**Driving reception robot for parcel shops and front offices**

**Who needs it and why**
- We make service robots and sell them from a catalogue to parcel shops, small offices and showrooms.
- One clerk often has to greet visitors, number the queue and take in parcels. The robot does this at the door.

**What it is**
- A cylindrical figure with a friendly face. It drives itself, reads a visitor's code, prints a ticket and keeps a parcel behind a door in its belly.
- Smooth outside, in the customer's colours.

**Targets**
- 100 a year; a middle-priced product.
- About 1,200 mm high; passes an 800 mm doorway.
- At most 55 kg, so that two people can lift it.
- Takes a parcel of 180 x 250 x 400 mm and 10 kg.
- Drives at 0.4 m/s or more, up and down 5 degree ramps, and over 10 mm sills in both directions.
- Runs 8 hours on a charge at an average of 60 W.
- Stays up when pushed with 80 N at 1,150 mm, from any side.

**Safety**
- Stops before a stair. Stops when it touches someone anywhere across its width while driving forward, and senses people behind it.
- An emergency stop that works without software.
- To be assessed against ISO 13482.
- The parcel stays locked until the robot releases it. Staff with a key can open the door without power.
- Staff can push a dead robot away.

**Must fit**
- Our dock: two sprung pins behind the robot, 112 and 142 mm above the floor, which land up to 25 mm to either side; 29.4 V, 4 A.
- Our plug-in charger, with a three-pin GX16 plug.
- Ticket rolls 57 mm wide and 56 mm across.

**Surroundings**
- Indoors, 5 to 35 °C, on tile, carpet and vinyl. Parcels may leak.
- Staff change paper, fuses and battery on site.

# The design

**1. What the brief asks of the chassis**

I plan for 43 kg and 6 kg of ballast, so 49 kg empty and 59 kg or 579 N with a parcel. Three cases size the base:
- The push: 80 N × 1.15 m = 92 N m.
- The ramp: 579 N × sin 5° = 50 N, plus about 18 N of rolling drag.
- The sill: a 50 mm castor that meets a 10 mm step needs 1.33 times its load as a push.

**2. Staying upright on a base that fits the doorway**

Without ballast the robot weighs 422 N:
- Three supports on a 233 mm radius put the tipping edge 117 mm out. It would fall at 422 × 0.117 / 1.15 = 43 N.
- Four castors on that radius put it 150 mm out: 55 N, still too little.
- Castors that do it alone must stand 308 mm out. With their swivel that makes a disc 714 mm across, with 43 mm a side left in the doorway.

I keep the four castors inside a skirt 596 mm across and add four steel skids, 16 mm above the floor and reaching 295 mm out. A push rocks the robot about 6.5° onto a skid. With the centre of mass estimated at 317 mm, it then takes 422 × 259 / 1,160 = 94 N to overturn it. Sideways, the near tyre's spring still lifts with about 150 N, 95 mm inside the skid's rim. That takes off 12 N and leaves 82 N.

That is hardly any margin, so a 6 kg bar of 60 x 40 flat steel, 320 mm long, is screwed under the base plate behind the drives. It adds 59 × 290 / 1,160 = 15 N, which makes 97 N.

**3. Keeping the driven wheels on the floor**

With rigid wheels midway between the castors, the foot of a 5° ramp leaves the tyres 178 × tan 5° / 2 = 8 mm in the air. So each gear motor sits in a trailing arm of 4 mm steel that can drop 12 mm and rise 10 mm.

The pivot is 98 mm ahead of the axle and 46 mm above the floor. An 18 N/mm spring gives 288 N, and each tyre carries 141 N at rest. Driving forward presses the tyre down: at a friction of 0.6, 141 × 98 / (98 − 0.6 × 46) = 196 N. In braking and reverse it falls to 110 N. The pair therefore grips with 235 N forward and 132 N in reverse. Forward matters more, so the pivot goes in front.

**4. Motor and reducer**

- Need: the ramp takes 68 N × 0.075 m / 2 = 2.6 N m a wheel.
- Supply: a 60 W brushless motor on a 50:1 gearhead gives 0.191 × 50 × 0.86 = 8.2 N m, and 16 N m briefly for sills.
- Speed: 60 rpm on a 150 mm wheel is 0.47 m/s.
- Bearings: the tyre runs 28 mm outside the gearhead's face. Load and pull together are 229 N. At the step to 15 mm, 22 mm from the tyre's middle, they bend the shaft with 5.0 N m, or 15 MPa. The gearhead's own bearings take this side load; their rating is to be checked.
- A spring-applied brake holds each wheel without power.

**5. Stopping for stairs and shins**

With 10 kg aboard and 50 ms of delay, a stop takes 24 + 1,000 × 0.47² / (2 × 132 / 59) = 73 mm, and about 103 mm down the ramp. The front floor sensors look down 136 mm ahead of the castors' contact. They ride on the bumper, because on a skid, 246 mm out, they would lead by only 91 mm, 12 mm too little.

The bumper is an 8 mm aluminium bow on a 50 mm stroke, with a safety edge that switches at 15 N. Its spring holds 25 N at rest and 54 N pushed in. Two more edges cover the flanks. They stand only 5 mm proud and don't yield, so the robot slows to 0.1 m/s where lidar or depth camera sees something in their way. It does so too for people within 500 mm ahead of the bumper: from full speed, with the spring's 40 N to help, the empty robot stops in 24 + 1,000 × 0.47² / (2 × 172 / 49) = 55 mm, 5 mm more than the stroke. From 0.1 m/s, with 10 kg aboard and only 52 N of grip at a friction of 0.2, it takes 5 + 1,000 × 0.1² / (2 × 52 / 59) = 11 mm. Four ultrasonic probes watch the back.

**6. A frame carries the head; the shell only covers**

The belly opening takes 324 x 478 mm out of the shell, so a load-bearing plastic body would be weakest where the parcel goes in. Four steel posts, 20 x 20 x 1.5, run from a 6 mm base plate to a neck ring. Under 80 N they see less than 50 MPa, even at their drilled walls.

The body is screwed down at its foot only. ABS grows about 1 mm more than steel over its height in 20 K, so its top slides on the head's six spacers, 3 mm clear of the ring.

**7. A parcel room above the battery**

Aluminium liners stand at least 244 mm apart between the posts. A loose drip tray keeps leaks off the battery below; its flat floor is about 203 x 279 mm, with 490 mm above it. Its rim is 30 mm high, so the parcel is lifted in through the upper 448 mm of the opening.

Surface hinges would break the smooth front, so two stainless goosenecks swing the door 100° from pins inside the shell. A sprung solenoid bolt keeps it locked without power. A knob under the keyed lid lifts that bolt by cable.

**8. Processes at 100 a year**

- Shells: 3 mm ABS, vacuum-formed as front and rear halves, so that foot, shoulder and ball release from simple moulds. Injection tools this large would not pay back. Laid-up laminate would work, but costs hours of handwork a shell. The halves are bonded over inner strips and rings.
- Chassis, decks and brackets: laser-cut and bent sheet, with clinch nuts where only one side can be reached.
- Hinge blocks, lock mount, camera sleeve and ticket chute: printed PA12, because they fit curved shells.
- Pins, hubs and spacers: turned.

**9. Bought parts and wiring**

- Bought: gear motors, wheels, castors, drivers, computer, lidar, cameras, printer, lock, sensors and a 25.2 V, 20 Ah battery.
- Two stop buttons, front and back, are wired in series. Each has two contacts, and each of the two lines through them feeds the coil of one of two relays in series, so the drives lose power without software.
- The loom climbs a duct behind a rear post. Leads to the arms have loops for their travel.

**Assembly**
1. Fit pivot blocks and springs to the base plate. Raise each drive from below and push its pin in.
2. Add castors, ballast, lidar, skids and bumper.
3. Fit battery, drivers and power board; then frame, decks, liners, floor and tray.
4. Lay on the skirt, lower the finished body over the frame and screw it from below.
5. Bolt the head on through its crown, hang the printer and hook on the lid.

**Service**
- Paper and computer: through the keyed lid.
- Battery and fuses: through the parcel room's floor.
- A wheel drive drops out when its pin is drawn.

**Check against the brief**
- Height: met, 1,202 mm over the lid's lock.
- Doorway: met, 606 mm over the flanks' safety edges.
- Mass: met on the estimate of 49 kg, 6 kg of it the ballast that the push needs; to be weighed.
- Parcel size: met, by the sizes in 7. 10 kg: met, 98 N × 204 mm / 8 bends the 2 mm floor with about 16 MPa, and it yields at 160 MPa or more.
- Speed: met, 0.47 m/s. Ramp: met on torque and, at a friction of 0.6, on grip, 68 N against 235 N; at 0.2 **missed** with 62 N, so grippier tyres have to be found.
- Sills: forward, the rear castors ask the most, because the ballast lies nearer to them: (119 + 43) N × 1.33 = 215 N against 235 N of grip. The tyres' own climb has hardly any margin: it asks a friction of √(75² − 65²) / 65 = 0.58, or 0.59 with the castors' drag, where I assume 0.6, and all 10 mm of the arms' rise. At 0.2 both climbs are **missed**, so the grippier tyres must reach 0.6 on tile too; to be tested. In reverse **missed**: the tyres then carry only 220 N, so the rear castors ask (150 + 43) N × 1.33 = 257 N against 132 N of grip. That is good for about 4 mm, so sills are taken forward. Larger castors would raise the whole robot, so I ask the buyer: may it turn round first?
- Running time: met with a new battery, 504 Wh / 60 W = 8.4 h; aged to 80% it gives 6.7 h, **missed**. Room for a pack of 600 Wh must be found; the average load is to be tested.
- Push: to be tested all round; 97 N sideways by calculation, of which the ballast gives 15 N. The price of the tyres' grip is that the castors begin to lift at (481 − 282) × 0.15 = 30 N m, about 26 N at that height, or 22 N toward the rear, where the ballast lies. A firm push or an emergency stop rocks the robot, and a sudden push lands it on the skid with a swing that the 97 N leave out. This is open: the swing has to be worked out, and whether the castors must stand further out.
- Stairs: met by calculation on a grippy floor, 103 mm against 136 mm. On tile with a friction of 0.2 **missed**: 24 + 1,000 × 0.47² / (2 × 52 / 59) = 149 mm. The speed there must fall to 0.4 m/s, which gives 111 mm. In reverse, where the floor sensors may lead by only 60 mm, it must fall to 0.3 m/s, which gives 15 + 1,000 × 0.3² / (2 × 62 / 59) = 58 mm; tile is to be tested.
- Contact: met across the width, close to the floor: the ears end 298 mm out and the safety edges 303 mm, so an edge is pressed first. Ears 25 mm fuller would stand 20 mm wider on each side than the edges and sense nothing. From full speed the bumper bottoms while the robot still moves, the more so loaded or on tile. It slows down for people ahead, but someone who steps in closer than 500 mm can still be met at speed. A longer stroke is needed, as on tile even 0.4 m/s takes 20 + 1,000 × 0.4² / (2 × 92 / 59) = 71 mm; it is then to be tested.
- Emergency stop: met, by one button on the back and one in front, above the door. With the back one alone, someone in front would have to reach round.
- People behind: four probes; to be tested.
- Parcel locked until released, and key access without power: met.
- Leaks: met, up to 0.9 litres even on a 5° ramp. With its sloping sides alone the tray would keep only about 0.2 litres there, so a rim, straight up to clear the liners, adds 312 × tan 5° / 2 = 14 mm.
- Paper, fuses and battery changed on site: met.
- Carpet, and 5 to 35 °C: to be tested.
- Pushing a dead robot: possible, but slow: unlock the lid, pull the knob, lift the tray and throw both brake levers. The force that turns the 50:1 gearheads backwards isn't known yet and is to be measured.
- Dock: heights and 25 mm to either side met; the strips lie 46 mm inside the skirt's edge, so I ask the buyer whether the pins reach them. Charger: met, three-pin GX16. Paper: the printer's trough is drawn without play round a 56 mm roll; a roomier one must be chosen.
- ISO 13482: to be tested. Cost: not costed.

Next; both hold up release:
1. Ask the buyer about sills and the reach of the dock's pins. If the robot may not turn round first, larger castors under a higher base have to be worked out; the model that follows doesn't have them.
2. Work out the changes named above, then test pushes, stops and sills.

design.py (build123d, millimetres) builds the pieces and their assembly, and ends with product, the parts list, where each made piece names the folder of its shop programs. Its other words: bodies: what moves as one, the first standing still; joins: how the copies of a body hold; joints: a tree, each at 0 in the pose drawn; stops: copies that meet at the end of a range; couples: gears, screws, belts and cables; followers: pushed along until they touch; rolls: how it runs on the floor; springs: their two ends; cables: drawn only; order: each copy with the way it comes from, and how far; show: about six seconds of the product at work; along: threaded on before the wire is fixed; carries: the load of its use; yearly: how many are made in a year; spec: the ratings, loads, sizes and flows of such a product; drives: what moves each axis; tools: tool points with their payload. Part 1 of 4:

FILE: design.py
"""Cylindrical reception robot: it drives on two sprung wheels, prints tickets and takes parcels behind its belly door."""

import functools
import math

from build123d import *


WALL = 3
BOND = 0.2  # glue line
EDGE = 0.5  # chamfers of turned pieces
RING_T = 6  # ABS plate that is bonded into the shells

# Body
BODY_R, FOOT_R, NECK_R = 250, 254, 221
FOOT_Z, FLARE_Z, SHOULDER_Z, COLLAR_Z = 74, 84, 795, 834
FLARE_BLEND, SHOULDER_BLEND, NECK_BLEND = 30, 15, 8
NECK_Z = SHOULDER_Z + BODY_R - NECK_R  # the shoulder slopes at 45 degrees
INSIDE_R = BODY_R - WALL
SEAT_R = INSIDE_R - BOND  # faces that are bonded inside the body
BUTTON_Z, BUTTON_HOLE = 809, 16.2
STRIP_W, STRIP_Z = 30, (95, 785)  # seam strips
RIB_R, RIB_Z = 207, (164, 661)  # inner radius and undersides of the ribs
FOOT_RING_T, FOOT_BOLT_R, FOOT_BOLT_ANGLES = 10, 225, (30, 70, 110, 150, 210, 250, 290, 330)
WHEEL_NOTCH = (432, 168, 8)  # length, width and corner of the wheels' way through foot ring and skirt
BODY_DOWEL_ANGLES, BODY_DOWEL_HOLE = (90, 260), 6.4  # two dowels of the base plate locate skirt and body, one way round only
NECK_BORE_R, NECK_BOLT_R, NECK_BOLTS = 140, 170, 6
# The body is screwed down at its foot only; its top slides on the spacers that carry the head, so that it may be long, short or warm
BODY_FLOAT, SPACER_D, SPACER_HOLE, SPACER_SPIGOT, SPACER_LEAD = 3, 16, 17, 10, 1.5
GASKET_R, GASKET_T, GASKET_GAP = (156, 184), 6, 4

# Base
SKIRT_R, SKIRT_Z, SKIRT_BLEND, SKIRT_DRAFT = 298, 33, 30, 3
LIDAR_WINDOW_W, LIDAR_WINDOW_Z, TIP_HOLE = 224, 46, 9
# A depth camera looks ahead and up through the skirt's blend, at all that overhangs the lidar's plane
DEPTH_CAMERA, DEPTH_RISE, DEPTH_SUNK, DEPTH_LENS, DEPTH_LENS_HOLE, DEPTH_LENS_X, DEPTH_SCREW_X = (40, 23, 10), 40, 7, 8, 9, 8, 26

# Belly door; widths are measured round the body
DOOR_W, DOOR_H, DOOR_CORNER, DOOR_Z = 372, 502, 48, 411
# The formed shell is up to 1.1 thicker at its crown, so the door stands off it on a soft foam seal, which is squeezed by a quarter to a half
DOOR_STAND, DOOR_SEAL_T, DOOR_SEAL_W, DOOR_SEAL_INSET = 3, 4, 4, 3
DOOR_R = BODY_R + DOOR_STAND  # its inner face
DOOR_GAP, BEAD_W, BEAD_T, BEAD_EDGE = 2, 13, 5, 2  # both borders are as wide as the bead
BEAD_LIFT = (BEAD_T + BOND) / 2
BORDER_R, BORDER_T, BORDER_EDGE = BODY_R + BOND / 2, DOOR_STAND + WALL, 1.5
STATIONS = 12  # steps round a corner of the door
OPENING_W, OPENING_H, OPENING_CORNER = 324, 478, 40

# Head; heights are measured from the middle of the sphere
HEAD_R, HEAD_Z, CHIN_H, CROWN_H = 285, 998, -172, 191
HEAD_SEAT_R = HEAD_R - WALL - BOND
FACE_LOW, FACE_HIGH, FACE_LOW_W, FACE_HIGH_W = -150, 101, 346, 470  # the trapezium under the face border
FACE_LOW_CORNER, FACE_HIGH_CORNER, FACE_GAP = 20, 64, 0.5
EYE_T = 1.2
EYE_D, EYE_TURN, EYE_DROP = 104, 19, 7  # degrees from the front and under the equator
PUPIL_D, PUPIL_OFF, PUPIL_SLANT = 42, 3, 20  # degrees from the middle of the eye, and under the level
SLOT_W, SLOT_T, SLOT_CORNER, SLOT_H = 72, 5, 1.1, 114
CAMERA_X, CAMERA_H, CAMERA_HOLE = -60, 145, 9
EAR_PROFILE, EAR_BLEND, EAR_WALL = [(121, 255), (104, 278), (78, 289)], 22, 2.5  # radius, distance from the middle of the head; with their caps the ears end inside the safety edges
CAP_R, CAP_RISE, CAP_BLEND = 63, 9, 45
LID_R, LID_H, LID_BLEND = 205, 9, 7
SEAL_R, SEAL_T, SEAL_GAP = (198, 204), 2, 1.5
CROWN_BORE_R = 180
HEAD_STRIP_W, HEAD_STRIP_ANGLES = 24, (-31, 38)
CROWN_Z = HEAD_Z + CROWN_H
LID_Z = CROWN_Z + SEAL_GAP
HEAD_FLANGE_Z = COLLAR_Z + GASKET_GAP

# Base plate and castors
CASTOR_H, CASTOR_D, CASTOR_W, CASTOR_TRAIL = 65, 50, 20, 23
CASTOR_PLATE, CASTOR_PLATE_T, CASTOR_PITCH, CASTOR_R, CASTOR_ANGLE, CASTOR_PAD = 60, 2.5, 48, 233, 50, 66  # they swing just inside the skirt
PLATE_R, PLATE_T = 260, 6
PLATE_Z = CASTOR_H + PLATE_T  # its top
MOTOR_SLOT, WHEEL_SLOT, PLATE_CORNER = (16, 175, 96), (169, 214, 166), 5  # from x, to x, width
GROMMETS, GROMMET_HOLE = [(-62, -178), (0, 190), (62, -178)], 16
BALLAST, BALLAST_Y, BALLAST_SCREW_X = (320, 60, 40), 80, 130  # 6 kg under the plate, behind the drives
DOWEL_D, DOWEL_L, DOWEL_SUNK = 6, 16, 0.5
PIVOT_DOWEL_HOLE = 6.2  # the pivot blocks' dowels are tight in the blocks and slip into the plate

# Four skids under the skirt's rim catch a push before it overturns the robot; they clear a sill of 13 and the foot of a 6 degree ramp
SKID_R, SKID_Z, SKID_CHORD, SKID_W, SKID_CORNER = 295, 16, 239, 320, 3
SKID_WEB, SKID_LEG_W, SKID_LEG_END, SKID_SCREW = 231, 36, 203, (213, 106)
SKID_TAPPED = (252, 60)  # M5, for the bumper's guides and the flank rails
# Eight floor sensors, in the bumper and in the side and rear skids, lead the castors by 115 or more going forward, at any slant, and by 60 or more in reverse
CLIFF_AT, CLIFF_SUNK = (246, 122), 0.5

# Three safety edges on upright faces cover the whole width. The middle one rides on a sprung bumper, which yields for as far as the robot runs on
# The bumper's sizes hold for it pushed fully in, where it clears the castors, the lidar and the skid's legs
EDGE_R, EDGE_H, RAIL_R = (295, 303), 8, 283
BUMPER_STROKE, BUMPER_ANGLE, BUMPER_BACK, BUMPER_WEB_W, BUMPER_CORNER = 50, 44, -242, 224, 3
FLANK_ANGLES, FLANK_TAIL, FLANK_LUG = (-44, 0), 15, 16  # degrees from the middle of a side skid
YOKE_W, YOKE_Y, LIDAR_WAY = 152, (-188, -136), 50  # the yoke narrows to the tail between these
TAIL_BAR, TAIL_END, TAIL_PLAY = 12, 0, 0.6
GUIDE_D, GUIDE_FLANGE, GUIDE_PLAY, GUIDE_WASHER = 10, (20, 2.5), 0.4, (5.3, 20, 1.2)
TAIL_GUIDE, TAIL_GUIDE_Y, TAIL_GUIDE_FLANGE, TAIL_GUIDE_PITCH = (22, 24), -68, (56, 5), 40
BUMPER_SPRING = dict(d=18, wire=1.5, coils=20, free=150)  # 0.57 N/mm: 25 N at rest, when the edge has switched, and 54 N pushed in
BUMPER_SENSOR, BUMPER_SENSOR_R, BUMPER_SENSOR_ANGLE, BUMPER_SENSOR_PITCH = (22, 8, 7), 282, 30, 15
SENSOR_LEAD_RUN = 8  # each floor sensor's lead leaves it straight, and has room to bend beside the bumper's web
EDGE_LEAD_X, EDGE_LEAD_HOLE = -81, 4
SKID_T = 4
BUMPER_Z = SKID_Z + SKID_T + GUIDE_FLANGE[1]
BUMPER_SPRING_L = TAIL_GUIDE_Y - TAIL_GUIDE[1] / 2 - YOKE_Y[1] + BUMPER_STROKE

# Drives; heights on the axle are measured outward from the gearhead's face
WHEEL_D, WHEEL_W, TRACK, RIM_D = 150, 32, 380, 122
GEAR_X, GEAR_SQUARE, GEAR_L, GEAR_OFFSET, GEAR_PITCH, GEAR_BOSS = 162, 80, 46, 13, 66.5, 34  # 80 mm gearhead: four M6 on a circle of 94
MOTOR_D, MOTOR_L, BRAKE_D, BRAKE_L, ENCODER_D, ENCODER_L = 72, 54, 56, 26, 44, 14
SHAFT_D, SHAFT_STEP, SHAFT_END = 15, 6, 35
KEY_W, KEY_L, KEY_SHAFT_DEPTH, KEY_HUB_DEPTH = 5, 25, 3, 2.3  # DIN 6885 A
HUB_D, HUB_L, HUB_FLANGE_D, HUB_FLANGE_AT, HUB_FLANGE_T, HUB_BOLT_R = 30, 30, 60, 12, 6, 23
DISC_T, HUB_WASHER = 6, (25, 4)
DISC_AT = SHAFT_STEP + HUB_FLANGE_AT + HUB_FLANGE_T
LEVER_R, LEVER_W, LEVER_L, LEVER_PIN, LEVER_SWING = (30, 33), 6, 62, 5, 12  # each brake's hand release stands under a hand hole in the floor
RELEASE_SWITCH, RELEASE_SWITCH_AT, PLUNGER_D, PLUNGER_STROKE = (20, 6.4, 9), (33, -21.5), 2.4, 1.5  # it is closed only while that lever is at rest
AXLE_Z = WHEEL_D / 2

# Each drive trails behind a pivot 46 above the floor, so that its pull presses the tyre down: 141 N at rest, 196 N at the limit of grip and 110 N in a skid
PIVOT_Y, PIVOT_Z, PIVOT_D, PIVOT_PLAY, PIVOT_NECK = -98, 46, 12, 0.06, (10, 6)
DROOP, BUMP = 7, 6  # degrees: 12 down and 10 up at the wheel; the foot and the crest of a 6 degree ramp ask 9
CARRIER_T, CARRIER_BEND, CARRIER_RELIEF, CARRIER_W, CARRIER_Z, CARRIER_FRONT = 4, 4, 2, 50, 24, -74
TONGUE_W, EAR_R, NOSE_R, NOSE_REACH = 84, 12, 6, 24
BUSH_D, BUSH_L, BUSH_FLANGE_D, BUSH_FLANGE_T = 14, 9, 20, 1
BLOCK, BLOCK_PITCH, SET_SCREW_L = (47.4, 45, 30), (24, 30), 16
SPRING_Y, SPRING_D, SPRING_WIRE, SPRING_COILS, SPRING_FREE = -61, 26, 3.2, 5, 49  # 18 N/mm: 288 N as fitted, 207 N at full droop
SEAT_D, SEAT_T, SEAT_NOSE, SEAT_HOLE, SEAT_SPIGOT, SEAT_PRESS = 26, 2, (18.6, 14.1), 10, 3.5, 0.08  # two noses meet at full bump
CARRIER_X = GEAR_X - CARRIER_W / 2
PIVOT_L = CARRIER_W + 2 * (BUSH_L - BUSH_FLANGE_T)
SPRING_Z = CARRIER_Z + CARRIER_T + SEAT_T
SPRING_L = CASTOR_H - SEAT_T - SPRING_Z

# Frame
POST, POST_WALL, POST_CORNER, POST_X, POST_Y = 20, 1.5, 2, 135, 98
POST_FOOT, POST_FOOT_T, POST_FOOT_PITCH = (66, 28), 5, 46
NECK_RING_T, NECK_PAD_R, WELD_LAND = 3, 11, 4
NECK_RING_Z = COLLAR_Z - RING_T - BODY_FLOAT - NECK_RING_T
POST_Z = PLATE_Z + POST_FOOT_T
SHEET_T, SHEET_BEND = 2, 2  # aluminium upper deck, floor and brackets
DECK_R, DECK_BACK, DECK_FLANGE, DECK_SCREW, DECK_PLAY, LOWER_DECK_T = 203, 161, 27, 17, 0.3, 3
DECK_X = POST_X - POST / 2
DECK_SLEEVE, DECK_SLEEVE_HOLE = (5.3, 10, 20), 10.2  # bore, outside, length
HATCH_X, HATCH_Y, HATCH_RELIEF, ACCESS_HOLE = 102, -140, 4, 10
FLOOR_X, FLOOR_R, FLOOR_BACK, FLOOR_SCREW_X, FLOOR_SCREW_Y = 119, 205, 158, 110, (-125, 60)
HAND_HOLE, HAND_HOLE_X = (64, 40), 56
TRAY, TRAY_RIM, TRAY_WALL, TRAY_CORNER, TRAY_BLEND = (208, 284, 16), 14, 1.5, 14, 6  # its bottom and the height of its sides, which slope at 45 degrees; with the straight rim above them it holds 0.9 litres on a 5 degree ramp
LOWER_DECK_Z, UPPER_DECK_Z = RIB_Z[0] + RING_T, 665  # the faces toward the parcel
LINER_T, LINER_FRONT, LINER_LAP, LINER_GAP, LINER_PITCH = 1.5, -155, 12, 0.5, 190
LINER_Z = (LOWER_DECK_Z + UPPER_DECK_Z) / 2
LINER_H = UPPER_DECK_Z - LOWER_DECK_Z - 2 * LINER_GAP
DUCT, DUCT_L, DUCT_X = (25, 30), 400, -137
JAMB_X, JAMB_FACE, JAMB_GAP, JAMB_PLAY = 161, -185.2, 2, 3  # two angles close the corners between liners and door opening
HINGE_JAMB_BACK, HINGE_JAMB_SLOT, LOCK_JAMB_BACK, LOCK_JAMB_SLOT = -118, -134, -150, -174

# Hinges, lock and door pusher
NECK_W, TAIL_W, GOOSE_T, EYELET_R, FORK_T, FORK_PLAY = 10, 16, 6, 7, 6, 0.8
BOLT_HOLE, STIFFENER_T, STOP_T = 6.6, 10, 5  # the goosenecks are set on their M5 bolts by 0.8 each way
# A hinge pin's hexagon slides in one cheek of its fork, and presses the gooseneck against the other through disc springs: 0.25 N m of drag on door and lid
PIN_D, PIN_HOLE, PIN_HEAD, PIN_HEAD_HOLE, PIN_END, PIN_GROOVE = 5, 5.2, (10, 6.5), 10.3, 2, (4, 0.75)  # groove for a DIN 6799 clip
CLIP_T, STACK_L = 0.7, 1.4  # the stack gives 46 to 61 N over 0.25 each way
FORK_W = GOOSE_T + FORK_PLAY + 2 * FORK_T
PIN_GRIP = STACK_L + GOOSE_T + FORK_T + CLIP_T - PIN_GROOVE[1]
DOOR_PIVOT_R, DOOR_PIVOT_ANGLE, DOOR_HINGE_RISE, DOOR_NECK_R, DOOR_SWING = 238, 49.5, 195, 44, 100
DOOR_BLOCK_R, DOOR_BLOCK_ANGLES, PIN_POCKET = 229, (41.5, 56.5), (44, 35)
DOOR_RIB_R, DOOR_RIB_ANGLE, DOOR_BOLT_ANGLES = 230, 35, (16, 32)
PAD_ANGLE, PAD_SIZE, PAD_T, PAD_LEDGE, PAD_PITCH, PAD_SCREW_R = 30, 50, 3, (38, 14), 24, 238
STRIKER_T, STRIKER_PLAY, STRIKER_SET = 4, 2, 1.5  # its play beside the bolt, and how far it is set each way
LID_PIVOT_Y, LID_PIVOT_Z, LID_HINGE_X, LID_NECK_R, LID_SWING = 212, 1160, 40, 50, 110
LID_BLOCK, LID_RIB_Y, LID_RIB_H, LID_BOLT_Y, LID_BOLT_Z = (160, 64), (-95, 152), 26, (70, 140), 1181
LID_RIB_Z, LID_HOOK = LID_Z + LID_H - WALL - BOND / 2, 8.5  # its top, and how far its slots hook over the bolts
CAM_LOCK_Y, CAM_L, CAM_LOCK_L, CAM_GRIP = -153, 35, 25, 25.2
KEEPER_X, KEEPER_W, KEEPER_GATHER = (-14, 0, 24), 16, 4.5  # its end, and the start and the tip of its ramp
LOCK_X, LOCK_Y, LOCK_CASE, LOCK_BOLT, LOCK_STROKE = -147, -165, (26, 27, 55), 10, 10
LOCK_PLATE_T, LOCK_HOLES, LOCK_MOUNT_BACK = 2, [(21, 12), (21, 43)], -132
LOCK_Z = DOOR_Z + STRIKER_T + 2
LOCK_WALL_X = LOCK_X - LOCK_CASE[0] / 2 - LOCK_PLATE_T
PUSHER_Z, PUSHER_HEAD, PUSHER_STROKE, ANVIL_Y, PUSHER_LUG = 398, (10, 4), 12, -188, (-166, -154)
STRIKER_BACK = LOCK_BOLT / 2 + 6
SENSOR_D, SENSOR_L, SENSOR_Z, SENSOR_LUG, MAGNET = 8, 30, 372, (-168, -164), (6, 3)  # the door's switch reads a magnet through the jamb, 45 below the lock's steel
SENSOR_Y = JAMB_FACE + WALL + 0.5
PUSHER_SPRING = dict(d=7, wire=0.6, coils=12, free=38)  # 0.36 N/mm, 7 N on the shut door
PUSHER_SPRING_L = PUSHER_LUG[0] - ANVIL_Y - PUSHER_HEAD[1]
PUSHER_GRIP = PUSHER_SPRING_L + PUSHER_LUG[1] - PUSHER_LUG[0] + PUSHER_STROKE  # from its head to its clip

# A pull knob under the keyed lid lifts the door's bolt without power
PULL_HOLE, PULL_THREAD, PULL_STEM, PULL_DEPTH, PULL_STROKE, PULL_KNOB = 10.2, 16, 15, 28, 10, 20
DOOR_PULL_R, DOOR_PULL_ANGLE, BOWDEN_D, RELEASE_PIN, CABLE_STOP_H = 200, -42, 4, (5, 8), 22

# Equipment
BATTERY, BATTERY_Y, BATTERY_PAD_T, BATTERY_PAD_GAP, MAT_T = (164, 106, 88), 102, 3, 2, 2  # pack, strap and screws all lie under the hatch
STRAP_W, STRAP_FOOT, STRAP_SCREW_X, STRAP_LIP, STRAP_Y, STRAP_PLAY = 30, 17, 94, 16, 130, 0.5
DRIVER, DRIVER_AT, DRIVER_PITCH = (54, 70, 24), (73, -98), 80
COMPUTER, COMPUTER_Y, COMPUTER_PITCH = (135, 125, 42), -100, (151, 90)
CONVERTER, CONVERTER_AT, CONVERTER_PITCH = (58, 74, 32), (72, 55), 72
UNIT_EAR_T = 2  # mounting ears of the bought units
BOARD_T, BOARD_CORNER, BOARD_HOLE, BOARD_INSET, STANDOFF_L = 1.6, 3, 3.2, 5, 8
POWER_BOARD, POWER_BOARD_AT = (84, 140), (0, -123)
CONTROL_BOARD, CONTROL_BOARD_AT = (120, 100), (-45, 50)
LIDAR_Y, LIDAR_PITCH, LIDAR_FLANGE_T = -228, 46, 3
DUMP, DUMP_AT, DUMP_PITCH, DUMP_STUDS = (65, 26, 24), (25, -133), (35, 37), 88  # the braking resistor hangs under the base plate, which cools it
STOP_Z, SWITCH_Z, SWITCH_ANGLE = 735, 230, 11
STOP_HOLE, SWITCH_HOLE, SOCKET_HOLE, PROBE_HOLE = 22.3, 19.2, 16.2, 18.2
PROBE_Z, PROBE_ANGLES = 300, (141, 167, 193, 219)
CONTACT, CONTACT_Z, CONTACT_ANGLE = (130, 16, 2), (112, 142), 12
# Each strip's current leaves by a screw of its own, which clamps only metal: its brass sleeve passes clear through the shell
STUD_ANGLE, STUD_SLEEVE, STUD_HOLE = 8, (4.3, 8, 8), 9
LARGE_WASHER, PLAIN_WASHER = (4.3, 12, 1), (4.3, 9, 0.8)  # ISO 7093 on plastic, which it presses with 13 MPa at 1 N m, and ISO 7089
TERMINAL_T, TERMINAL_SLEEVE, TERMINAL_AXIS = 0.8, (7.8, 18.3), 2
SPEAKER_Z, SPEAKER_Y, SPEAKER_CUT, SPEAKER_PITCH, SPEAKER_MOUNT = 540, 232, 73, 63, 82
GRILLE_HOLE, GRILLE_PITCH, VENT_X, VENT_GRID = 6, 10, 85, (5, 4)
PRINTER, PRINTER_Y, PRINTER_PITCH, PRINTER_EAR_Z, PRINTER_EAR_T, PAPER = (84, 140, 72), -240, (104, 30), 25, 3, (57, 56)  # 58 mm paper; its mouth is 21 behind the skin
HANGER_Y, HANGER_W, HANGER_NOTCH, HANGER_FLANGE, HANGER_SCREW = -170, 140, (66, 22), 24, (50, -183)
SLOT_Z = HEAD_Z + SLOT_H
PRINTER_Z = SLOT_Z + 12 - PRINTER[2]  # its underside
CAMERA_D, CAMERA_L, CAMERA_SUNK, CAMERA_PLAY = 16, 22, 4, 0.2
SLEEVE_L, SLEEVE_WALL, COLLAR_L, COLLAR_SLIT, COLLAR_EARS, COLLAR_SCREW_X = 25, 2.5, 10, 1.5, (4.5, 9), 15
BUTTONS = {16: (18, 12, 15, 33), 19: (22, 14.5, 16, 37)}  # head, cap, thread and depth of panel push buttons
BUTTON_TRAVEL, STOP_TRAVEL, STOP_DEPTH, PROBE_DEPTH, SOCKET_DEPTH = 2.5, 5, 47, 24, 12
SPEAKER_FLANGE_T, SPEAKER_DEPTH = 2, 34
CABLE_BEND, BOWDEN_BEND = 3.5, 15  # diameters

# Where the plugs stand on the boards
POWER_PLUGS = dict(battery=(0, 60), switch=(22, 63), socket=(35, 49), dock=(35, 33), stop=(34, 18), loom=(36, -6), bay=(-35, 47), left=(33, -34), right=(-33, -34), left_bus=(33, -52), right_bus=(-33, -52),
                   left_brake=(22.2, -19.5), right_brake=(11, -19.5), dump=(-33, -19.5))
CONTROL_PLUGS = dict(supply=(52, -25), printer=(52, 0), speaker=(52, 22), guard=(36, 42), probes=(10, 42), loom=(-30, 42), lock=(-52, 10), door=(-52, -10), button=(-36, -42), computer=(5, -42), rear_guard=(-52, 28))

TAP_DRILL = {3: 2.5, 4: 3.3, 5: 4.2, 6: 5.0}
CLEAR = {3: 3.4, 4: 4.5, 5: 5.5, 6: 6.6}
CLINCH = {4: (5.4, 7.9, 2), 5: (6.4, 8.7, 2), 6: (8.7, 11, 4)}  # hole, body, height
STANDOFF_HOLE, INSERT_HOLE = 4.2, 7
LOCK_NUT = {4: (7, 3.2, 5), 5: (8, 4.7, 6.2)}  # ISO 10511: flats, height of the hexagon and over all
PILOT, SMALL_PILOT = 3.3, 2.8  # for tapping screws of 4.2 and 3.5

ON, UNDER = (Align.CENTER, Align.CENTER, Align.MIN), (Align.CENTER, Align.CENTER, Align.MAX)
FLIP = Rot(180, 0, 0)


def sin(degrees):
    return math.sin(math.radians(degrees))


def cos(degrees):
    return math.cos(math.radians(degrees))


def polar(r, degrees):
    return Vector(r * cos(degrees), r * sin(degrees))


def around(angle, r, z=0):
    """A point at that angle from the front, round the body's axis."""
    return Vector(r * sin(angle), -r * cos(angle), z)


def facing(point, way):
    """A place whose z points that way and whose x is level."""
    way = Vector(way).normalized()
    return Plane(point, x_dir=Vector(0, 0, 1).cross(way), z_dir=way).location


def on_body(angle, z, r=BODY_R):
    return facing(around(angle, r, z), around(angle, 1))


def grid(x, y, at=(0, 0)):
    """The four corners of a pattern."""
    return [(at[0] + i * x / 2, at[1] + j * y / 2) for j in (-1, 1) for i in (-1, 1)]


def mirrored(x, y):
    return [(x, y), (-x, y)]


# Places that several pieces share
FOOT_BOLTS = [polar(FOOT_BOLT_R, a) for a in FOOT_BOLT_ANGLES]
NECK_HOLES = [polar(NECK_BOLT_R, k * 360 / NECK_BOLTS) for k in range(NECK_BOLTS)]
BODY_DOWELS = [polar(FOOT_BOLT_R, a) for a in BODY_DOWEL_ANGLES]
CASTOR_ANGLES = (180 + CASTOR_ANGLE, -CASTOR_ANGLE, 180 - CASTOR_ANGLE, CASTOR_ANGLE)
CASTORS = [polar(CASTOR_R, a) for a in CASTOR_ANGLES]
CASTOR_HOLES = [Vector(p).rotate(Axis.Z, a) for a in CASTOR_ANGLES for p in grid(CASTOR_PITCH, CASTOR_PITCH, (CASTOR_R, 0))]
SKID_ANGLES = (-90, 0, 180, 90)  # front, left, right, rear
SKID_HOLES = [Vector(SKID_SCREW[0], s * SKID_SCREW[1]).rotate(Axis.Z, a) for a in SKID_ANGLES for s in (-1, 1)]
CLIFF_HOLES = [(CLIFF_AT[0], s * CLIFF_AT[1]) for s in (-1, 1)]
SKID_TAPS = [(SKID_TAPPED[0], s * SKID_TAPPED[1]) for s in (-1, 1)]
GUIDES, TAIL_GUIDE_HOLES = mirrored(SKID_TAPPED[1], -SKID_TAPPED[0]), mirrored(TAIL_GUIDE_PITCH / 2, TAIL_GUIDE_Y)
BUMPER_PADS = [on_body(s * BUMPER_SENSOR_ANGLE, EDGE_H / 2, BUMPER_SENSOR_R) for s in (1, -1)]
BUMPER_TAPS = [pad * Pos(p) for pad in BUMPER_PADS for p in mirrored(BUMPER_SENSOR_PITCH / 2, 0)]
DUMP_HOLES = grid(*DUMP_PITCH, DUMP_AT)
PIVOTS, SPRINGS = mirrored(CARRIER_X, PIVOT_Y), mirrored(CARRIER_X, SPRING_Y)
BLOCK_SCREWS, BLOCK_DOWELS = ([(s * BLOCK_PITCH[0] / 2, s * way * BLOCK_PITCH[1] / 2) for s in (-1, 1)] for way in (1, -1))
PIVOT_SCREWS, PIVOT_DOWELS = ([Vector(p) + Vector(h) for p in PIVOTS for h in holes] for holes in (BLOCK_SCREWS, BLOCK_DOWELS))
POSTS = grid(2 * POST_X, 2 * POST_Y)
POST_HOLES = [(x + s * POST_FOOT_PITCH / 2, y) for x, y in POSTS for s in (-1, 1)]
DECK_SCREW_Z = (LOWER_DECK_Z - DECK_SCREW, UPPER_DECK_Z + DECK_SCREW)
LINER_SCREW_Z = [LINER_Z + k * LINER_PITCH for k in (-1, 0, 1)]
GEAR_HOLES = grid(GEAR_PITCH, GEAR_PITCH, (0, GEAR_OFFSET))
HUB_HOLES = [polar(HUB_BOLT_R, 45 + 90 * k) for k in range(4)]
STRAP_X = BATTERY[0] / 2 + STRAP_PLAY + SHEET_T  # outside of the strap's legs
STRAP_HOLES = mirrored(STRAP_SCREW_X, STRAP_Y)
BALLAST_HOLES = mirrored(BALLAST_SCREW_X, BALLAST_Y)
DRIVERS = mirrored(*DRIVER_AT)
DRIVER_HOLES = [(x, y + s * DRIVER_PITCH / 2) for x, y in DRIVERS for s in (-1, 1)]
LIDAR_HOLES = grid(LIDAR_PITCH, LIDAR_PITCH, (0, LIDAR_Y))
POWER_HOLES, CONTROL_HOLES = (grid(size[0] - 2 * BOARD_INSET, size[1] - 2 * BOARD_INSET, at) for size, at in ((POWER_BOARD, POWER_BOARD_AT), (CONTROL_BOARD, CONTROL_BOARD_AT)))
BAY_HOLES = grid(*COMPUTER_PITCH, (0, COMPUTER_Y)) + [(CONVERTER_AT[0] + s * CONVERTER_PITCH / 2, CONVERTER_AT[1]) for s in (-1, 1)]
HANGER_HOLES = mirrored(*HANGER_SCREW)
PRINTER_HOLES = grid(*PRINTER_PITCH, (0, PRINTER_Z + PRINTER_EAR_Z))  # x, z
BUTTON_AT = facing((0, BUTTON_Z - SHOULDER_Z - BODY_R, BUTTON_Z), (0, -1, 1))
CAMERA_WAY = Vector(CAMERA_X, -math.sqrt(HEAD_R**2 - CAMERA_X**2 - CAMERA_H**2), CAMERA_H) / HEAD_R
COLLAR_SCREW = facing((COLLAR_SCREW_X, -COLLAR_EARS[0], COLLAR_L / 2 - SLEEVE_L), (0, -1, 0))
SKIRT_BLEND_R = SKIRT_R - ((FOOT_Z - SKIRT_Z - SKIRT_BLEND) * sin(SKIRT_DRAFT) + SKIRT_BLEND) / cos(SKIRT_DRAFT)
DEPTH_AT = facing((0, -SKIRT_BLEND_R, FOOT_Z - SKIRT_BLEND), around(0, cos(DEPTH_RISE), sin(DEPTH_RISE))) * Pos(0, 0, SKIRT_BLEND)
DEPTH_LENSES = [DEPTH_AT * Pos(p) for p in mirrored(DEPTH_LENS_X, 0)]
DEPTH_SEAT = DEPTH_SUNK + DEPTH_CAMERA[2] - UNIT_EAR_T
DOOR_PULL = around(DOOR_PULL_ANGLE, DOOR_PULL_R)
STOP_AT, SWITCH_AT, SOCKET_AT = on_body(180, STOP_Z), on_body(180 + SWITCH_ANGLE, SWITCH_Z), on_body(180 - SWITCH_ANGLE, SWITCH_Z)
STOPS = [STOP_AT, on_body(0, STOP_Z)]  # rear, front
PROBES = [on_body(a, PROBE_Z) for a in PROBE_ANGLES]
CONTACT_SCREWS = [on_body(180 + s * CONTACT_ANGLE, z) for z in CONTACT_Z for s in (-1, 1)]
CONTACT_STUDS = [on_body(180 + STUD_ANGLE, z) for z in CONTACT_Z]
GRILLE = [(0, SPEAKER_Z)] + [(n * GRILLE_PITCH * cos(60 * k / n), SPEAKER_Z + n * GRILLE_PITCH * sin(60 * k / n)) for n in (1, 2, 3) for k in range(6 * n)]  # x, z
VENTS = [(s * VENT_X + (i - (VENT_GRID[0] - 1) / 2) * GRILLE_PITCH, STOP_Z + (j - (VENT_GRID[1] - 1) / 2) * GRILLE_PITCH) for s in (-1, 1) for i in range(VENT_GRID[0]) for j in range(VENT_GRID[1])]
REAR_HOLES = [(STOP_AT, STOP_HOLE), (SWITCH_AT, SWITCH_HOLE), (SOCKET_AT, SOCKET_HOLE), *((p, STUD_HOLE) for p in CONTACT_STUDS), *((p, PROBE_HOLE) for p in PROBES), *((p, CLEAR[4]) for p in CONTACT_SCREWS)]
DOOR_PIVOT = around(DOOR_PIVOT_ANGLE, DOOR_PIVOT_R)
PAD_HOLES = [(s * PAD_PITCH / 2, -PAD_SCREW_R) for s in (-1, 1)]
DOOR_BOLTS = [around(a, DOOR_PIVOT_R) for a in DOOR_BOLT_ANGLES]
DOOR_STOP = around(DOOR_BLOCK_ANGLES[0], SEAT_R - STOP_T)
RIBS_APART = RIB_Z[1] - RIB_Z[0] - RING_T
BETWEEN_RIBS = RIB_Z[1] - RIBS_APART / 2
LID_PIVOT = Vector(LID_PIVOT_Y, LID_PIVOT_Z)  # y, z
LID_BOLTS = [Vector(y, LID_BOLT_Z) for y in LID_BOLT_Y]
LID_STOP = Vector(math.sqrt(CROWN_BORE_R**2 - LID_HINGE_X**2), CROWN_Z - RING_T - STOP_T)
FLOOR_HOLES = [p for y in FLOOR_SCREW_Y for p in mirrored(FLOOR_SCREW_X, y)]
TO_PUPIL = Pos(0, 0, -HEAD_R) * Rot(0, PUPIL_OFF, 0) * Pos(0, 0, HEAD_R)


# The skin

@functools.cache
def body_form(inset=0):
    """The body as a solid, that far inside its skin; it runs on past both ends."""
    run = 20
    flare = (FOOT_R - BODY_R) / (FLARE_Z - FOOT_Z)
    corners = [(BODY_R, FLARE_Z), (BODY_R, SHOULDER_Z), (NECK_R, NECK_Z)]
    with BuildPart() as form:
        with BuildSketch(Plane.XZ) as side:
            Polygon((-run, FOOT_Z - run), (FOOT_R + flare * run, FOOT_Z - run), *corners, (NECK_R, COLLAR_Z + run), (-run, COLLAR_Z + run), align=None)
            for corner, blend in zip(corners, (FLARE_BLEND, SHOULDER_BLEND, NECK_BLEND)):
                fillet(side.vertices().sort_by_distance(corner)[0], blend)
            if inset:
                offset(amount=-inset, kind=Kind.INTERSECTION)
            split(bisect_by=Plane.YZ)
        revolve(axis=Axis.Z)
    return form.part


def body_half(way):
    """The half of the body's shell on that side of y = 0; it stands clear of the skirt and of the other half."""
    outside, inside = body_form(), body_form(WALL)
    with BuildPart() as half:
        add(outside)
        add(inside, mode=Mode.SUBTRACT)
        with Locations((0, way * (BODY_R + BOND), FOOT_Z + BOND)):
            Box(3 * BODY_R, 2 * BODY_R, COLLAR_Z - FOOT_Z - BOND, align=ON, mode=Mode.INTERSECT)
    return half.part


def opening_outline():
    with BuildSketch() as outline:
        with Locations((0, DOOR_Z)):
            RectangleRounded(OPENING_W, OPENING_H, OPENING_CORNER)
    return outline.sketch


def make_body_front():
    half, opening = body_half(-1), opening_outline()
    with BuildPart() as front:
        add(half)
        with BuildSketch(Plane.XZ):
            add(opening)
        extrude(amount=2 * BODY_R, mode=Mode.SUBTRACT)
        with Locations(BUTTON_AT):
            Cylinder(BUTTON_HOLE / 2, 4 * WALL, mode=Mode.SUBTRACT)
        with Locations(STOPS[1]):
            Cylinder(STOP_HOLE / 2, 4 * WALL, mode=Mode.SUBTRACT)
    return front.part


def make_body_rear():
    half = body_half(1)
    with BuildPart() as rear:
        add(half)
        for place, d in REAR_HOLES:  # switches, socket, probes and dock contacts
            with Locations(place):
                Cylinder(d / 2, 4 * WALL, mode=Mode.SUBTRACT)
        with BuildSketch(Plane.XZ):  # speaker grille and vents
            with Locations(*GRILLE, *VENTS):
                Circle(GRILLE_HOLE / 2)
        extrude(amount=-2 * BODY_R, mode=Mode.SUBTRACT)
    return rear.part


def foot_bore():
    """The way that frame and wheels take through the skirt and the foot ring."""
    with BuildSketch() as bore:
        Circle(RIB_R)
        RectangleRounded(*WHEEL_NOTCH)
    return bore.sketch


def skirt_form(inset=0, run=0):
    with BuildPart() as form:
        with BuildSketch(Plane.XZ) as side:
            lean = math.tan(math.radians(SKIRT_DRAFT))
            r, top = SKIRT_R - inset, FOOT_Z - inset
            Polygon((0, SKIRT_Z - run), (r + lean * run, SKIRT_Z - run), (r - lean * (top - SKIRT_Z), top), (0, top), align=None)
            fillet(side.vertices().sort_by_distance((r, top))[0], SKIRT_BLEND - inset)
        revolve(axis=Axis.Z)
    return form.part


def make_skirt():
    outside, inside, bore = skirt_form(), skirt_form(WALL, 1), foot_bore()
    with BuildPart() as skirt:
        add(outside)
        add(inside, mode=Mode.SUBTRACT)
        with BuildSketch(Plane.XY.offset(FOOT_Z)):
            add(bore)
            with Locations(*FOOT_BOLTS):
                Circle(CLEAR[6] / 2)
            with Locations(*BODY_DOWELS):
                Circle(BODY_DOWEL_HOLE / 2)
            with Locations(*SKID_HOLES):  # room for the tips of the skids' screws
                Circle(TIP_HOLE / 2)
        extrude(amount=-WALL, mode=Mode.SUBTRACT)
        with Locations(*DEPTH_LENSES):
            Cylinder(DEPTH_LENS_HOLE / 2, 4 * WALL, mode=Mode.SUBTRACT)
        with Locations((0, -SKIRT_R, LIDAR_WINDOW_Z)):  # the lidar's window
            Box(LIDAR_WINDOW_W, 80, LIDAR_WINDOW_Z, align=UNDER, mode=Mode.SUBTRACT)
    return skirt.part


def door_corner(grow, x_way, z_way):
    """Angles and heights along one corner of the door's outline, grown by so much, from the upright edge to the level one."""
    r = DOOR_CORNER + grow
    steps = [90 * k / STATIONS for k in range(STATIONS + 1)]
    return [(x_way * math.degrees((DOOR_W / 2 - DOOR_CORNER + r * cos(a)) / BODY_R), z_way * (DOOR_H / 2 - DOOR_CORNER + r * sin(a))) for a in steps]


def belly_panel(grow, inner, t):
    """The door's outline, grown by so much, as a curved sheet whose edges point to the body's axis."""
    with BuildPart() as panel:
        for reach in (BODY_R / 2, 1.2 * BODY_R):
            with BuildSketch(Plane.XZ.offset(reach)):
                with BuildLine():
                    points = {(i, j): [(reach * math.tan(math.radians(a)), z) for a, z in door_corner(grow, i, j)] for i in (-1, 1) for j in (-1, 1)}
                    corners = {way: Edge.make_spline(p, parameters=range(STATIONS + 1)) for way, p in points.items()}
                    add(list(corners.values()))
                    for s in (-1, 1):
                        Line(corners[s, -1] @ 0, corners[s, 1] @ 0)
                        Line(corners[-1, s] @ 1, corners[1, s] @ 1)
                make_face()
        loft(ruled=True)
        Cylinder(inner + t, 2 * DOOR_H, mode=Mode.INTERSECT)
        Cylinder(inner, 2 * DOOR_H, mode=Mode.SUBTRACT)
    return panel.part


def make_door():
    return belly_panel(0, DOOR_R, WALL)


def make_door_seal():
    r = DOOR_R - DOOR_SEAL_T
    frame, middle = belly_panel(-DOOR_SEAL_INSET, r, DOOR_SEAL_T), belly_panel(-DOOR_SEAL_INSET - DOOR_SEAL_W, r - 1, 2 * DOOR_SEAL_T)
    with BuildPart() as seal:
        add(frame)
        add(middle, mode=Mode.SUBTRACT)
    return seal.part


def make_door_border():
    frame, door = belly_panel(DOOR_GAP + BEAD_W, BORDER_R, BORDER_T), belly_panel(DOOR_GAP, INSIDE_R, 3 * BORDER_T)
    with BuildPart() as border:
        add(frame)
        add(door, mode=Mode.SUBTRACT)
        fillet(border.edges().filter_by(lambda edge: math.hypot((edge @ 0.5).X, (edge @ 0.5).Y) > BORDER_R + BORDER_T - BOND), BORDER_EDGE)
    return border.part


def head_half(way):
    with BuildPart() as half:
        Sphere(HEAD_R)
        Sphere(HEAD_R - WALL, mode=Mode.SUBTRACT)
        with Locations((0, way * (HEAD_R + BOND), CHIN_H)):
            Box(3 * HEAD_R, 2 * HEAD_R, CROWN_H - CHIN_H, align=ON, mode=Mode.INTERSECT)
    return half.part


def face_outline(grow=0):
    with BuildSketch() as outline:
        Polygon((-FACE_LOW_W / 2, FACE_LOW), (FACE_LOW_W / 2, FACE_LOW), (FACE_HIGH_W / 2, FACE_HIGH), (-FACE_HIGH_W / 2, FACE_HIGH), align=None)
        fillet(outline.vertices().group_by(Axis.Y)[0], FACE_LOW_CORNER)
        fillet(outline.vertices().group_by(Axis.Y)[-1], FACE_HIGH_CORNER)
        if grow:
            offset(amount=grow)
    return outline.sketch


def slot_outline(grow=0):
    with BuildSketch() as outline:
        with Locations((0, SLOT_H)):
            RectangleRounded(SLOT_W + 2 * grow, SLOT_T + 2 * grow, SLOT_CORNER + grow)
    return outline.sketch


def make_head_front():
    half, window, slot = head_half(-1), face_outline(), slot_outline()
    with BuildPart() as front:
        add(half)
        with BuildSketch(Plane.XZ):
            add(window)
            add(slot)
        extrude(amount=2 * HEAD_R, mode=Mode.SUBTRACT)
        with Locations(facing(CAMERA_WAY * HEAD_R, CAMERA_WAY)):
            Cylinder(CAMERA_HOLE / 2, 4 * WALL, mode=Mode.SUBTRACT)
    return front.part


def make_head_rear():
    return head_half(1)


def make_face_panel():
    half, outline = head_half(-1), face_outline(-FACE_GAP)
    with BuildPart() as face:
        add(half)
        with BuildSketch(Plane.XZ):
            add(outline)
        extrude(amount=2 * HEAD_R, mode=Mode.INTERSECT)
    return face.part


def bead_arcs():
    """The face's outline as arcs on the head, one for a side and two for a corner, from a butt joint under the chin."""
    def on_head(edge, u):
        p, t = edge @ u, edge % u
        y = -math.sqrt(HEAD_R**2 - p.X**2 - p.Y**2)
        return Vector(p.X, y, p.Y), Vector(t.X, -p.dot(t) / y, t.Y).normalized()

    edges = list(face_outline().wire().order_edges())
    k = min(range(len(edges)), key=lambda k: (edges[k] @ 0.5).Y)
    gap = BOND / edges[k].length
    arcs = []
    for edge in [edges[k].trim(0.5 + gap, 1), *edges[k + 1:], *edges[:k], edges[k].trim(0, 0.5 - gap)]:
        (p, t), (q, u) = on_head(edge, 0), on_head(edge, 1)
        if edge.geom_type == GeomType.CIRCLE:
            chord, spread = q - p, 2 * (1 - t.dot(u))
            reach = (math.sqrt(chord.dot(t + u) ** 2 + spread * chord.dot(chord)) - chord.dot(t + u)) / spread
            arcs.append(Edge.make_tangent_arc(p, t, (p + q + (t - u) * reach) / 2))
            p, t = arcs[-1] @ 1, arcs[-1] % 1
        arcs.append(Edge.make_tangent_arc(p, t, q))
    return arcs


def make_face_border():
    """A round-edged strip over the joint between face and head."""
    arcs = bead_arcs()
    with BuildPart() as border:
        with BuildSketch(Plane(arcs[0] @ 0, x_dir=arcs[0] @ 0, z_dir=arcs[0] % 0)):
            with Locations((BEAD_LIFT, 0)):
                RectangleRounded(BEAD_T, BEAD_W, BEAD_EDGE)
        sweep(path=Wire(arcs))
    return border.part


def on_face(turn, drop, lift):
    """A place that far above the face, so many degrees from the front and under the equator."""
    way = around(turn, cos(drop), -sin(drop))
    return facing(way * (HEAD_R + lift), way)


def spherical_disc(d, r, t):
    """A disc on a sphere of radius r whose top is the origin."""
    with BuildPart() as disc:
        with BuildSketch(Plane.XZ):
            with Locations((0, -r)):
                Circle(r + t)
                Circle(r, mode=Mode.SUBTRACT)
            Rectangle(d / 2, d, align=(Align.MIN, Align.CENTER), mode=Mode.INTERSECT)
        revolve(axis=Axis.Z)
    return disc.part


def make_eye():
    disc = spherical_disc(EYE_D, HEAD_R + BOND / 2, EYE_T)
    with BuildPart() as eye:
        add(disc)
        with Locations(TO_PUPIL):
            Cylinder(PUPIL_D / 2 + BOND, PUPIL_D, mode=Mode.SUBTRACT)
    return eye.part


def make_pupil():
    return spherical_disc(PUPIL_D, HEAD_R + BOND / 2, EYE_T)


def ear_form(inset=0, run=0):
    """The ear as a solid, along z from the middle of the head."""
    (r0, h0), (r1, h1), (r2, h2) = EAR_PROFILE
    run += 2 * inset
    with BuildPart() as form:
        with BuildSketch(Plane.XZ) as side:
            Polygon((-r2, h0 - run), (r0 + run * (r0 - r1) / (h1 - h0), h0 - run), (r1, h1), (r2, h2), (-r2, h2), align=None)
            for corner in EAR_PROFILE[1:]:
                fillet(side.vertices().sort_by_distance(corner)[0], EAR_BLEND)
            if inset:
                offset(amount=-inset, kind=Kind.INTERSECTION)
            split(bisect_by=Plane.YZ)
        revolve(axis=Axis.Z)
    return form.part


def make_ear():
    outside, inside = ear_form(), ear_form(EAR_WALL)
    with BuildPart() as ear:
        add(outside)
        add(inside, mode=Mode.SUBTRACT)
        Sphere(HEAD_R + BOND, mode=Mode.SUBTRACT)
    return ear.part


def cap_form(inset=0, run=0):
    slope = CAP_RISE / CAP_R
    tip = CAP_RISE - inset * math.hypot(1, slope)
    with BuildPart() as form:
        with BuildSketch(Plane.XZ) as side:
            Polygon((-(tip + run) / slope, -run), ((tip + run) / slope, -run), (0, tip), align=None)
            fillet(side.vertices().sort_by(Axis.Y)[-1], CAP_BLEND - inset)
            split(bisect_by=Plane.YZ)
        revolve(axis=Axis.Z)
    return form.part


def make_ear_cap():
    outside, inside = cap_form(), cap_form(EAR_WALL, 1)
    with BuildPart() as cap:
        add(outside)
        add(inside, mode=Mode.SUBTRACT)
    return cap.part


def lid_form(inset=0, run=0):
    with BuildPart() as form:
        with BuildSketch(Plane.XZ) as side:
            lean = math.tan(math.radians(SKIRT_DRAFT))
            r, top = LID_R - inset, LID_H - inset
            Polygon((0, -run), (r + lean * run, -run), (r - lean * top, top), (0, top), align=None)
            fillet(side.vertices().sort_by_distance((r, top))[0], LID_BLEND - inset)
        revolve(axis=Axis.Z)
    return form.part


def cam_lock_hole(play=0.2):
    """19 mm with two flats 16 apart, as for any cam lock."""
    with BuildSketch() as hole:
        Circle((19 + play) / 2)
        Rectangle(16 + play, 30, mode=Mode.INTERSECT)
    return hole.sketch


def make_lid():
    outside, inside, hole = lid_form(), lid_form(WALL, 1), cam_lock_hole()
    with BuildPart() as lid:
        add(outside)
        add(inside, mode=Mode.SUBTRACT)
        with BuildSketch():
            with Locations((0, CAM_LOCK_Y)):
                add(hole)
        extrude(amount=LID_H, mode=Mode.SUBTRACT)
    return lid.part


def ring(inner, outer, t, holes=(), d=0):
    with BuildPart() as flat:
        with BuildSketch():
            Circle(outer)
            Circle(inner, mode=Mode.SUBTRACT)
            if holes:
                with Locations(*holes):
                    Circle(d / 2, mode=Mode.SUBTRACT)
        extrude(amount=t)
    return flat.part


def make_lid_seal():
    return ring(*SEAL_R, SEAL_T)


def make_crown_ring():
    flat = ring(CROWN_BORE_R, HEAD_R, RING_T, HANGER_HOLES, CLEAR[4])
    with BuildPart() as crown:
        add(flat)
        with Locations((0, 0, RING_T - CROWN_H)):
            Sphere(HEAD_SEAT_R, mode=Mode.INTERSECT)
    return crown.part


# What is bonded into the shells

def make_head_flange():
    flat = ring(NECK_BORE_R, HEAD_R, RING_T, NECK_HOLES, SPACER_SPIGOT + BOND)
    with BuildPart() as flange:
        add(flat)
        with Locations(DOOR_PULL):  # the door's release knob stands up through it
            Hole(PULL_KNOB / 2 + 2)
        with Locations((0, 0, HEAD_Z - HEAD_FLANGE_Z)):
            Sphere(HEAD_SEAT_R, mode=Mode.INTERSECT)
    return flange.part


def make_body_flange():
    flat = ring(NECK_BORE_R, NECK_R - WALL - BOND, RING_T, NECK_HOLES, SPACER_HOLE)
    with BuildPart() as flange:
        add(flat)
        with Locations(DOOR_PULL):
            Hole(PULL_HOLE / 2)
    return flange.part


def make_neck_gasket():
    return ring(*GASKET_R, GASKET_T, NECK_HOLES, SPACER_HOLE)


def make_neck_spacer():
    """Its spigot is bonded into the head's flange; it leads the head into the body's flange and stands on the neck ring."""
    with BuildPart() as spacer:
        Cylinder(SPACER_D / 2, GASKET_GAP + RING_T + BODY_FLOAT, align=UNDER)
        chamfer(spacer.edges().sort_by(Axis.Z)[0], SPACER_LEAD)
        Cylinder(SPACER_SPIGOT / 2, RING_T, align=ON)
        chamfer(spacer.edges().sort_by(Axis.Z)[-1], EDGE)
        Hole(CLEAR[6] / 2)
    return spacer.part


def make_foot_ring():
    room, bore = body_form(WALL + BOND), foot_bore()
    with BuildPart() as foot:
        with BuildSketch():
            Circle(FOOT_R)
            add(bore, mode=Mode.SUBTRACT)
            with Locations(*FOOT_BOLTS):
                Circle(INSERT_HOLE / 2, mode=Mode.SUBTRACT)
            with Locations(*BODY_DOWELS):
                Circle(BODY_DOWEL_HOLE / 2, mode=Mode.SUBTRACT)
        extrude(amount=FOOT_RING_T)
        add(Pos(0, 0, -FOOT_Z) * room, mode=Mode.INTERSECT)
    return foot.part


def make_rib():
    with BuildPart() as rib:
        with BuildSketch():
            Circle(SEAT_R)
            Circle(RIB_R, mode=Mode.SUBTRACT)
            with Locations(*mirrored(SEAT_R, 0)):  # room for the seam strips
                Rectangle(2 * (WALL + 1), STRIP_W + 2, mode=Mode.SUBTRACT)
        extrude(amount=RING_T)
    return rib.part

def sector(inner, outer, start, end):
    """Part of a ring, between two angles from the front."""
    with BuildSketch() as part:
        with BuildLine():
            arcs = [ThreePointArc(around(start, r), around((start + end) / 2, r), around(end, r)) for r in (inner, outer)]
            for u in (0, 1):
                Line(arcs[0] @ u, arcs[1] @ u)
        make_face()
    return part.sketch


def curved_strip(inner, t, start, end, height):
    section = sector(inner, inner + t, start, end)
    with BuildPart() as strip:
        with BuildSketch():
            add(section)
        extrude(amount=height / 2, both=True)
    return strip.part


def make_body_strip():
    half = math.degrees(STRIP_W / 2 / SEAT_R)
    return curved_strip(SEAT_R - WALL, WALL, -half, half, STRIP_Z[1] - STRIP_Z[0])


def make_head_strip():
    half = (HEAD_STRIP_ANGLES[1] - HEAD_STRIP_ANGLES[0]) / 2
    return curved_strip(HEAD_SEAT_R - BOND - WALL, WALL, -half, half, HEAD_STRIP_W)


def jamb(side, back, slot_end, slots):
    """An angle between the ribs, bent hot; slots (middle, height) run through its face and its bend. The origin is on the body's axis."""
    x, y = side * (DECK_X + JAMB_GAP + WALL / 2), JAMB_FACE + WALL / 2
    angle = folded([(x, back), (x, y), (side * JAMB_X, y)], WALL, WALL, RIBS_APART - BOND, Plane.XY)
    with BuildPart() as piece:
        add(angle)
        with BuildSketch(Plane.YZ):
            for z, height in slots:
                with Locations((slot_end, z)):
                    RectangleRounded(JAMB_X, height + 2 * JAMB_PLAY, JAMB_PLAY, align=(Align.MAX, Align.CENTER))
        extrude(amount=side * BODY_R, mode=Mode.SUBTRACT)
    return piece.part


def make_hinge_jamb():
    return jamb(1, HINGE_JAMB_BACK, HINGE_JAMB_SLOT, [(s * DOOR_HINGE_RISE, GOOSE_T) for s in (-1, 1)])


def make_lock_jamb():
    low, high = PUSHER_Z - PUSHER_HEAD[0] / 2, DOOR_Z + STRIKER_T
    return jamb(-1, LOCK_JAMB_BACK, LOCK_JAMB_SLOT, [((low + high) / 2 - BETWEEN_RIBS, high - low)])


def make_depth_camera_mount():
    """A saddle in the skirt's blend, which the camera's lenses locate; z points out of the skirt, whose skin is at the origin."""
    room = DEPTH_AT.inverse() * skirt_form(WALL + BOND)
    with BuildPart() as mount:
        Box(2 * DEPTH_SCREW_X + 12, 2 * DEPTH_LENS, DEPTH_SEAT, align=UNDER)
        with Locations((0, 0, BOND - DEPTH_SUNK)):
            Box(DEPTH_CAMERA[0] + 1, DEPTH_CAMERA[1], DEPTH_SEAT, align=UNDER, mode=Mode.SUBTRACT)
        with Locations(*mirrored(DEPTH_LENS_X, 0)):
            Hole(DEPTH_LENS / 2 + BOND)
        with Locations(*mirrored(DEPTH_SCREW_X, 0)):
            Hole(SMALL_PILOT / 2)
        add(room, mode=Mode.INTERSECT)
    return mount.part


def make_speaker_mount():
    with BuildPart() as mount:
        with BuildSketch(Plane.XZ.offset(-SPEAKER_Y)):
            RectangleRounded(SPEAKER_MOUNT, SPEAKER_MOUNT, 8)
            Circle(SPEAKER_CUT / 2 - 1, mode=Mode.SUBTRACT)
            with GridLocations(SPEAKER_PITCH, SPEAKER_PITCH, 2, 2):
                Circle(SMALL_PILOT / 2, mode=Mode.SUBTRACT)
        extrude(amount=SPEAKER_Y - BODY_R)
        Cylinder(SEAT_R, 2 * SPEAKER_MOUNT, mode=Mode.INTERSECT)
    return mount.part


def make_camera_sleeve():
    """z points out of the head, whose skin is at the origin; the rear end is a slit collar that a screw draws shut."""
    near, far = COLLAR_EARS
    reach = COLLAR_SCREW_X + COLLAR_L / 2
    with BuildPart() as sleeve:
        Cylinder(CAMERA_D, WALL + 3, align=UNDER)
        Cylinder(CAMERA_D / 2 + SLEEVE_WALL, SLEEVE_L, align=UNDER)
        with Locations((0, -near, -SLEEVE_L)):
            Box(reach, near + far, COLLAR_L, align=Align.MIN)
        Hole((CAMERA_D + CAMERA_PLAY) / 2)
        with Locations((0, 0, -SLEEVE_L)):
            Box(reach, COLLAR_SLIT, COLLAR_L, align=(Align.MIN, Align.CENTER, Align.MIN), mode=Mode.SUBTRACT)
        with Locations((0, 0, COLLAR_L - SLEEVE_L)):
            Box(reach, 2 * reach, COLLAR_SLIT, align=(Align.MIN, Align.CENTER, Align.MIN), mode=Mode.SUBTRACT)
        with Locations(COLLAR_SCREW):
            Cylinder(4 / 2, near, align=UNDER, mode=Mode.SUBTRACT)
            Cylinder(SMALL_PILOT / 2, near + far, align=UNDER, mode=Mode.SUBTRACT)
        with Locations((0, 0, -HEAD_R)):
            Sphere(HEAD_SEAT_R, mode=Mode.INTERSECT)
    return sleeve.part


def make_ticket_chute():
    mouth, way, wall = PRINTER_Y - 1, slot_outline(), slot_outline(SLEEVE_WALL)
    with BuildPart() as chute:
        with BuildSketch(Plane.XZ):  # flange on the shell
            with Locations((0, SLOT_H)):
                RectangleRounded(SLOT_W + 16, 22, 4)
        extrude(amount=HEAD_R)
        Sphere(HEAD_SEAT_R - PAD_T, mode=Mode.SUBTRACT)
        with BuildSketch(Plane.XZ.offset(-mouth)):
            add(wall)
        extrude(amount=HEAD_R)
        Sphere(HEAD_SEAT_R, mode=Mode.INTERSECT)
        with BuildSketch(Plane.XZ):
            add(way)
        extrude(amount=HEAD_R, mode=Mode.SUBTRACT)
        chamfer(chute.faces().filter_by(Plane.XZ).sort_by(Axis.Y)[-1].inner_wires()[0].edges(), 1)  # the ticket's lead-in
    return chute.part


# Hinges and lock

def stop_angle(edge, swing):
    """Where a gooseneck's arm points when its flank has swung onto that edge."""
    return math.degrees(math.atan2(edge.Y, edge.X) - math.copysign(math.asin(NECK_W / 2 / edge.length), swing))


def arm_room(edge, swing):
    """What a gooseneck's eye and arm sweep; one side of it is the stop."""
    stop = stop_angle(edge, swing)
    with BuildSketch() as room:
        Circle(EYELET_R + 0.6)
        with Locations(Rot(0, 0, stop) * Pos(-EYELET_R - 2, math.copysign(NECK_W / 2, swing))):
            Rectangle(2 * edge.length, edge.length, align=(Align.MIN, Align.MAX if swing > 0 else Align.MIN))
        with Locations(Rot(0, 0, stop - swing)):
            Rectangle(edge.length, 2 * EYELET_R + 4, align=(Align.MIN, Align.CENTER))
    return room.sketch


def gooseneck(radius, arm, end, tail, holes):
    """An arm from the pin, an arc round the opening's edge, and a tail that carries the bolts."""
    arc = Edge.make_three_point_arc(*(polar(radius, a) for a in (arm, (arm + end) / 2, end)))
    with BuildPart() as neck:
        with BuildSketch():
            Circle(EYELET_R)
            SlotCenterPoint(polar(radius / 2, arm), polar(radius, arm), NECK_W)
            SlotArc(arc, NECK_W)
            SlotArc(tail, TAIL_W)
            Circle(PIN_HOLE / 2, mode=Mode.SUBTRACT)
            with Locations(*holes):
                Circle(BOLT_HOLE / 2, mode=Mode.SUBTRACT)
        extrude(amount=GOOSE_T / 2, both=True)
    return neck.part


def make_door_neck():
    radius = DOOR_NECK_R + NECK_W / 2
    root = DOOR_PIVOT_ANGLE - 2 * math.degrees(math.asin(radius / 2 / DOOR_PIVOT_R))
    holes = [p - DOOR_PIVOT for p in DOOR_BOLTS]
    start = around(root, DOOR_PIVOT_R) - DOOR_PIVOT
    tail = Edge.make_three_point_arc(start, holes[1], holes[0])
    arm = stop_angle(DOOR_STOP - DOOR_PIVOT, DOOR_SWING) - DOOR_SWING
    return gooseneck(radius, arm % 360, math.degrees(math.atan2(start.Y, start.X)) % 360, tail, holes)


def make_lid_neck():
    """Drawn with x to the rear and y up."""
    radius = LID_NECK_R + NECK_W / 2
    root = LID_NECK_R + TAIL_W / 2  # the tail's end stays outside the arc's hollow, through which the crown ring passes
    end = 180 - math.degrees(math.asin((LID_BOLT_Z - LID_PIVOT_Z) / root))
    holes = [p - LID_PIVOT for p in LID_BOLTS]
    arm = stop_angle(LID_STOP - LID_PIVOT, -LID_SWING) + LID_SWING
    return gooseneck(radius, arm % 360, end, Edge.make_line(polar(root, end), holes[0]), holes)
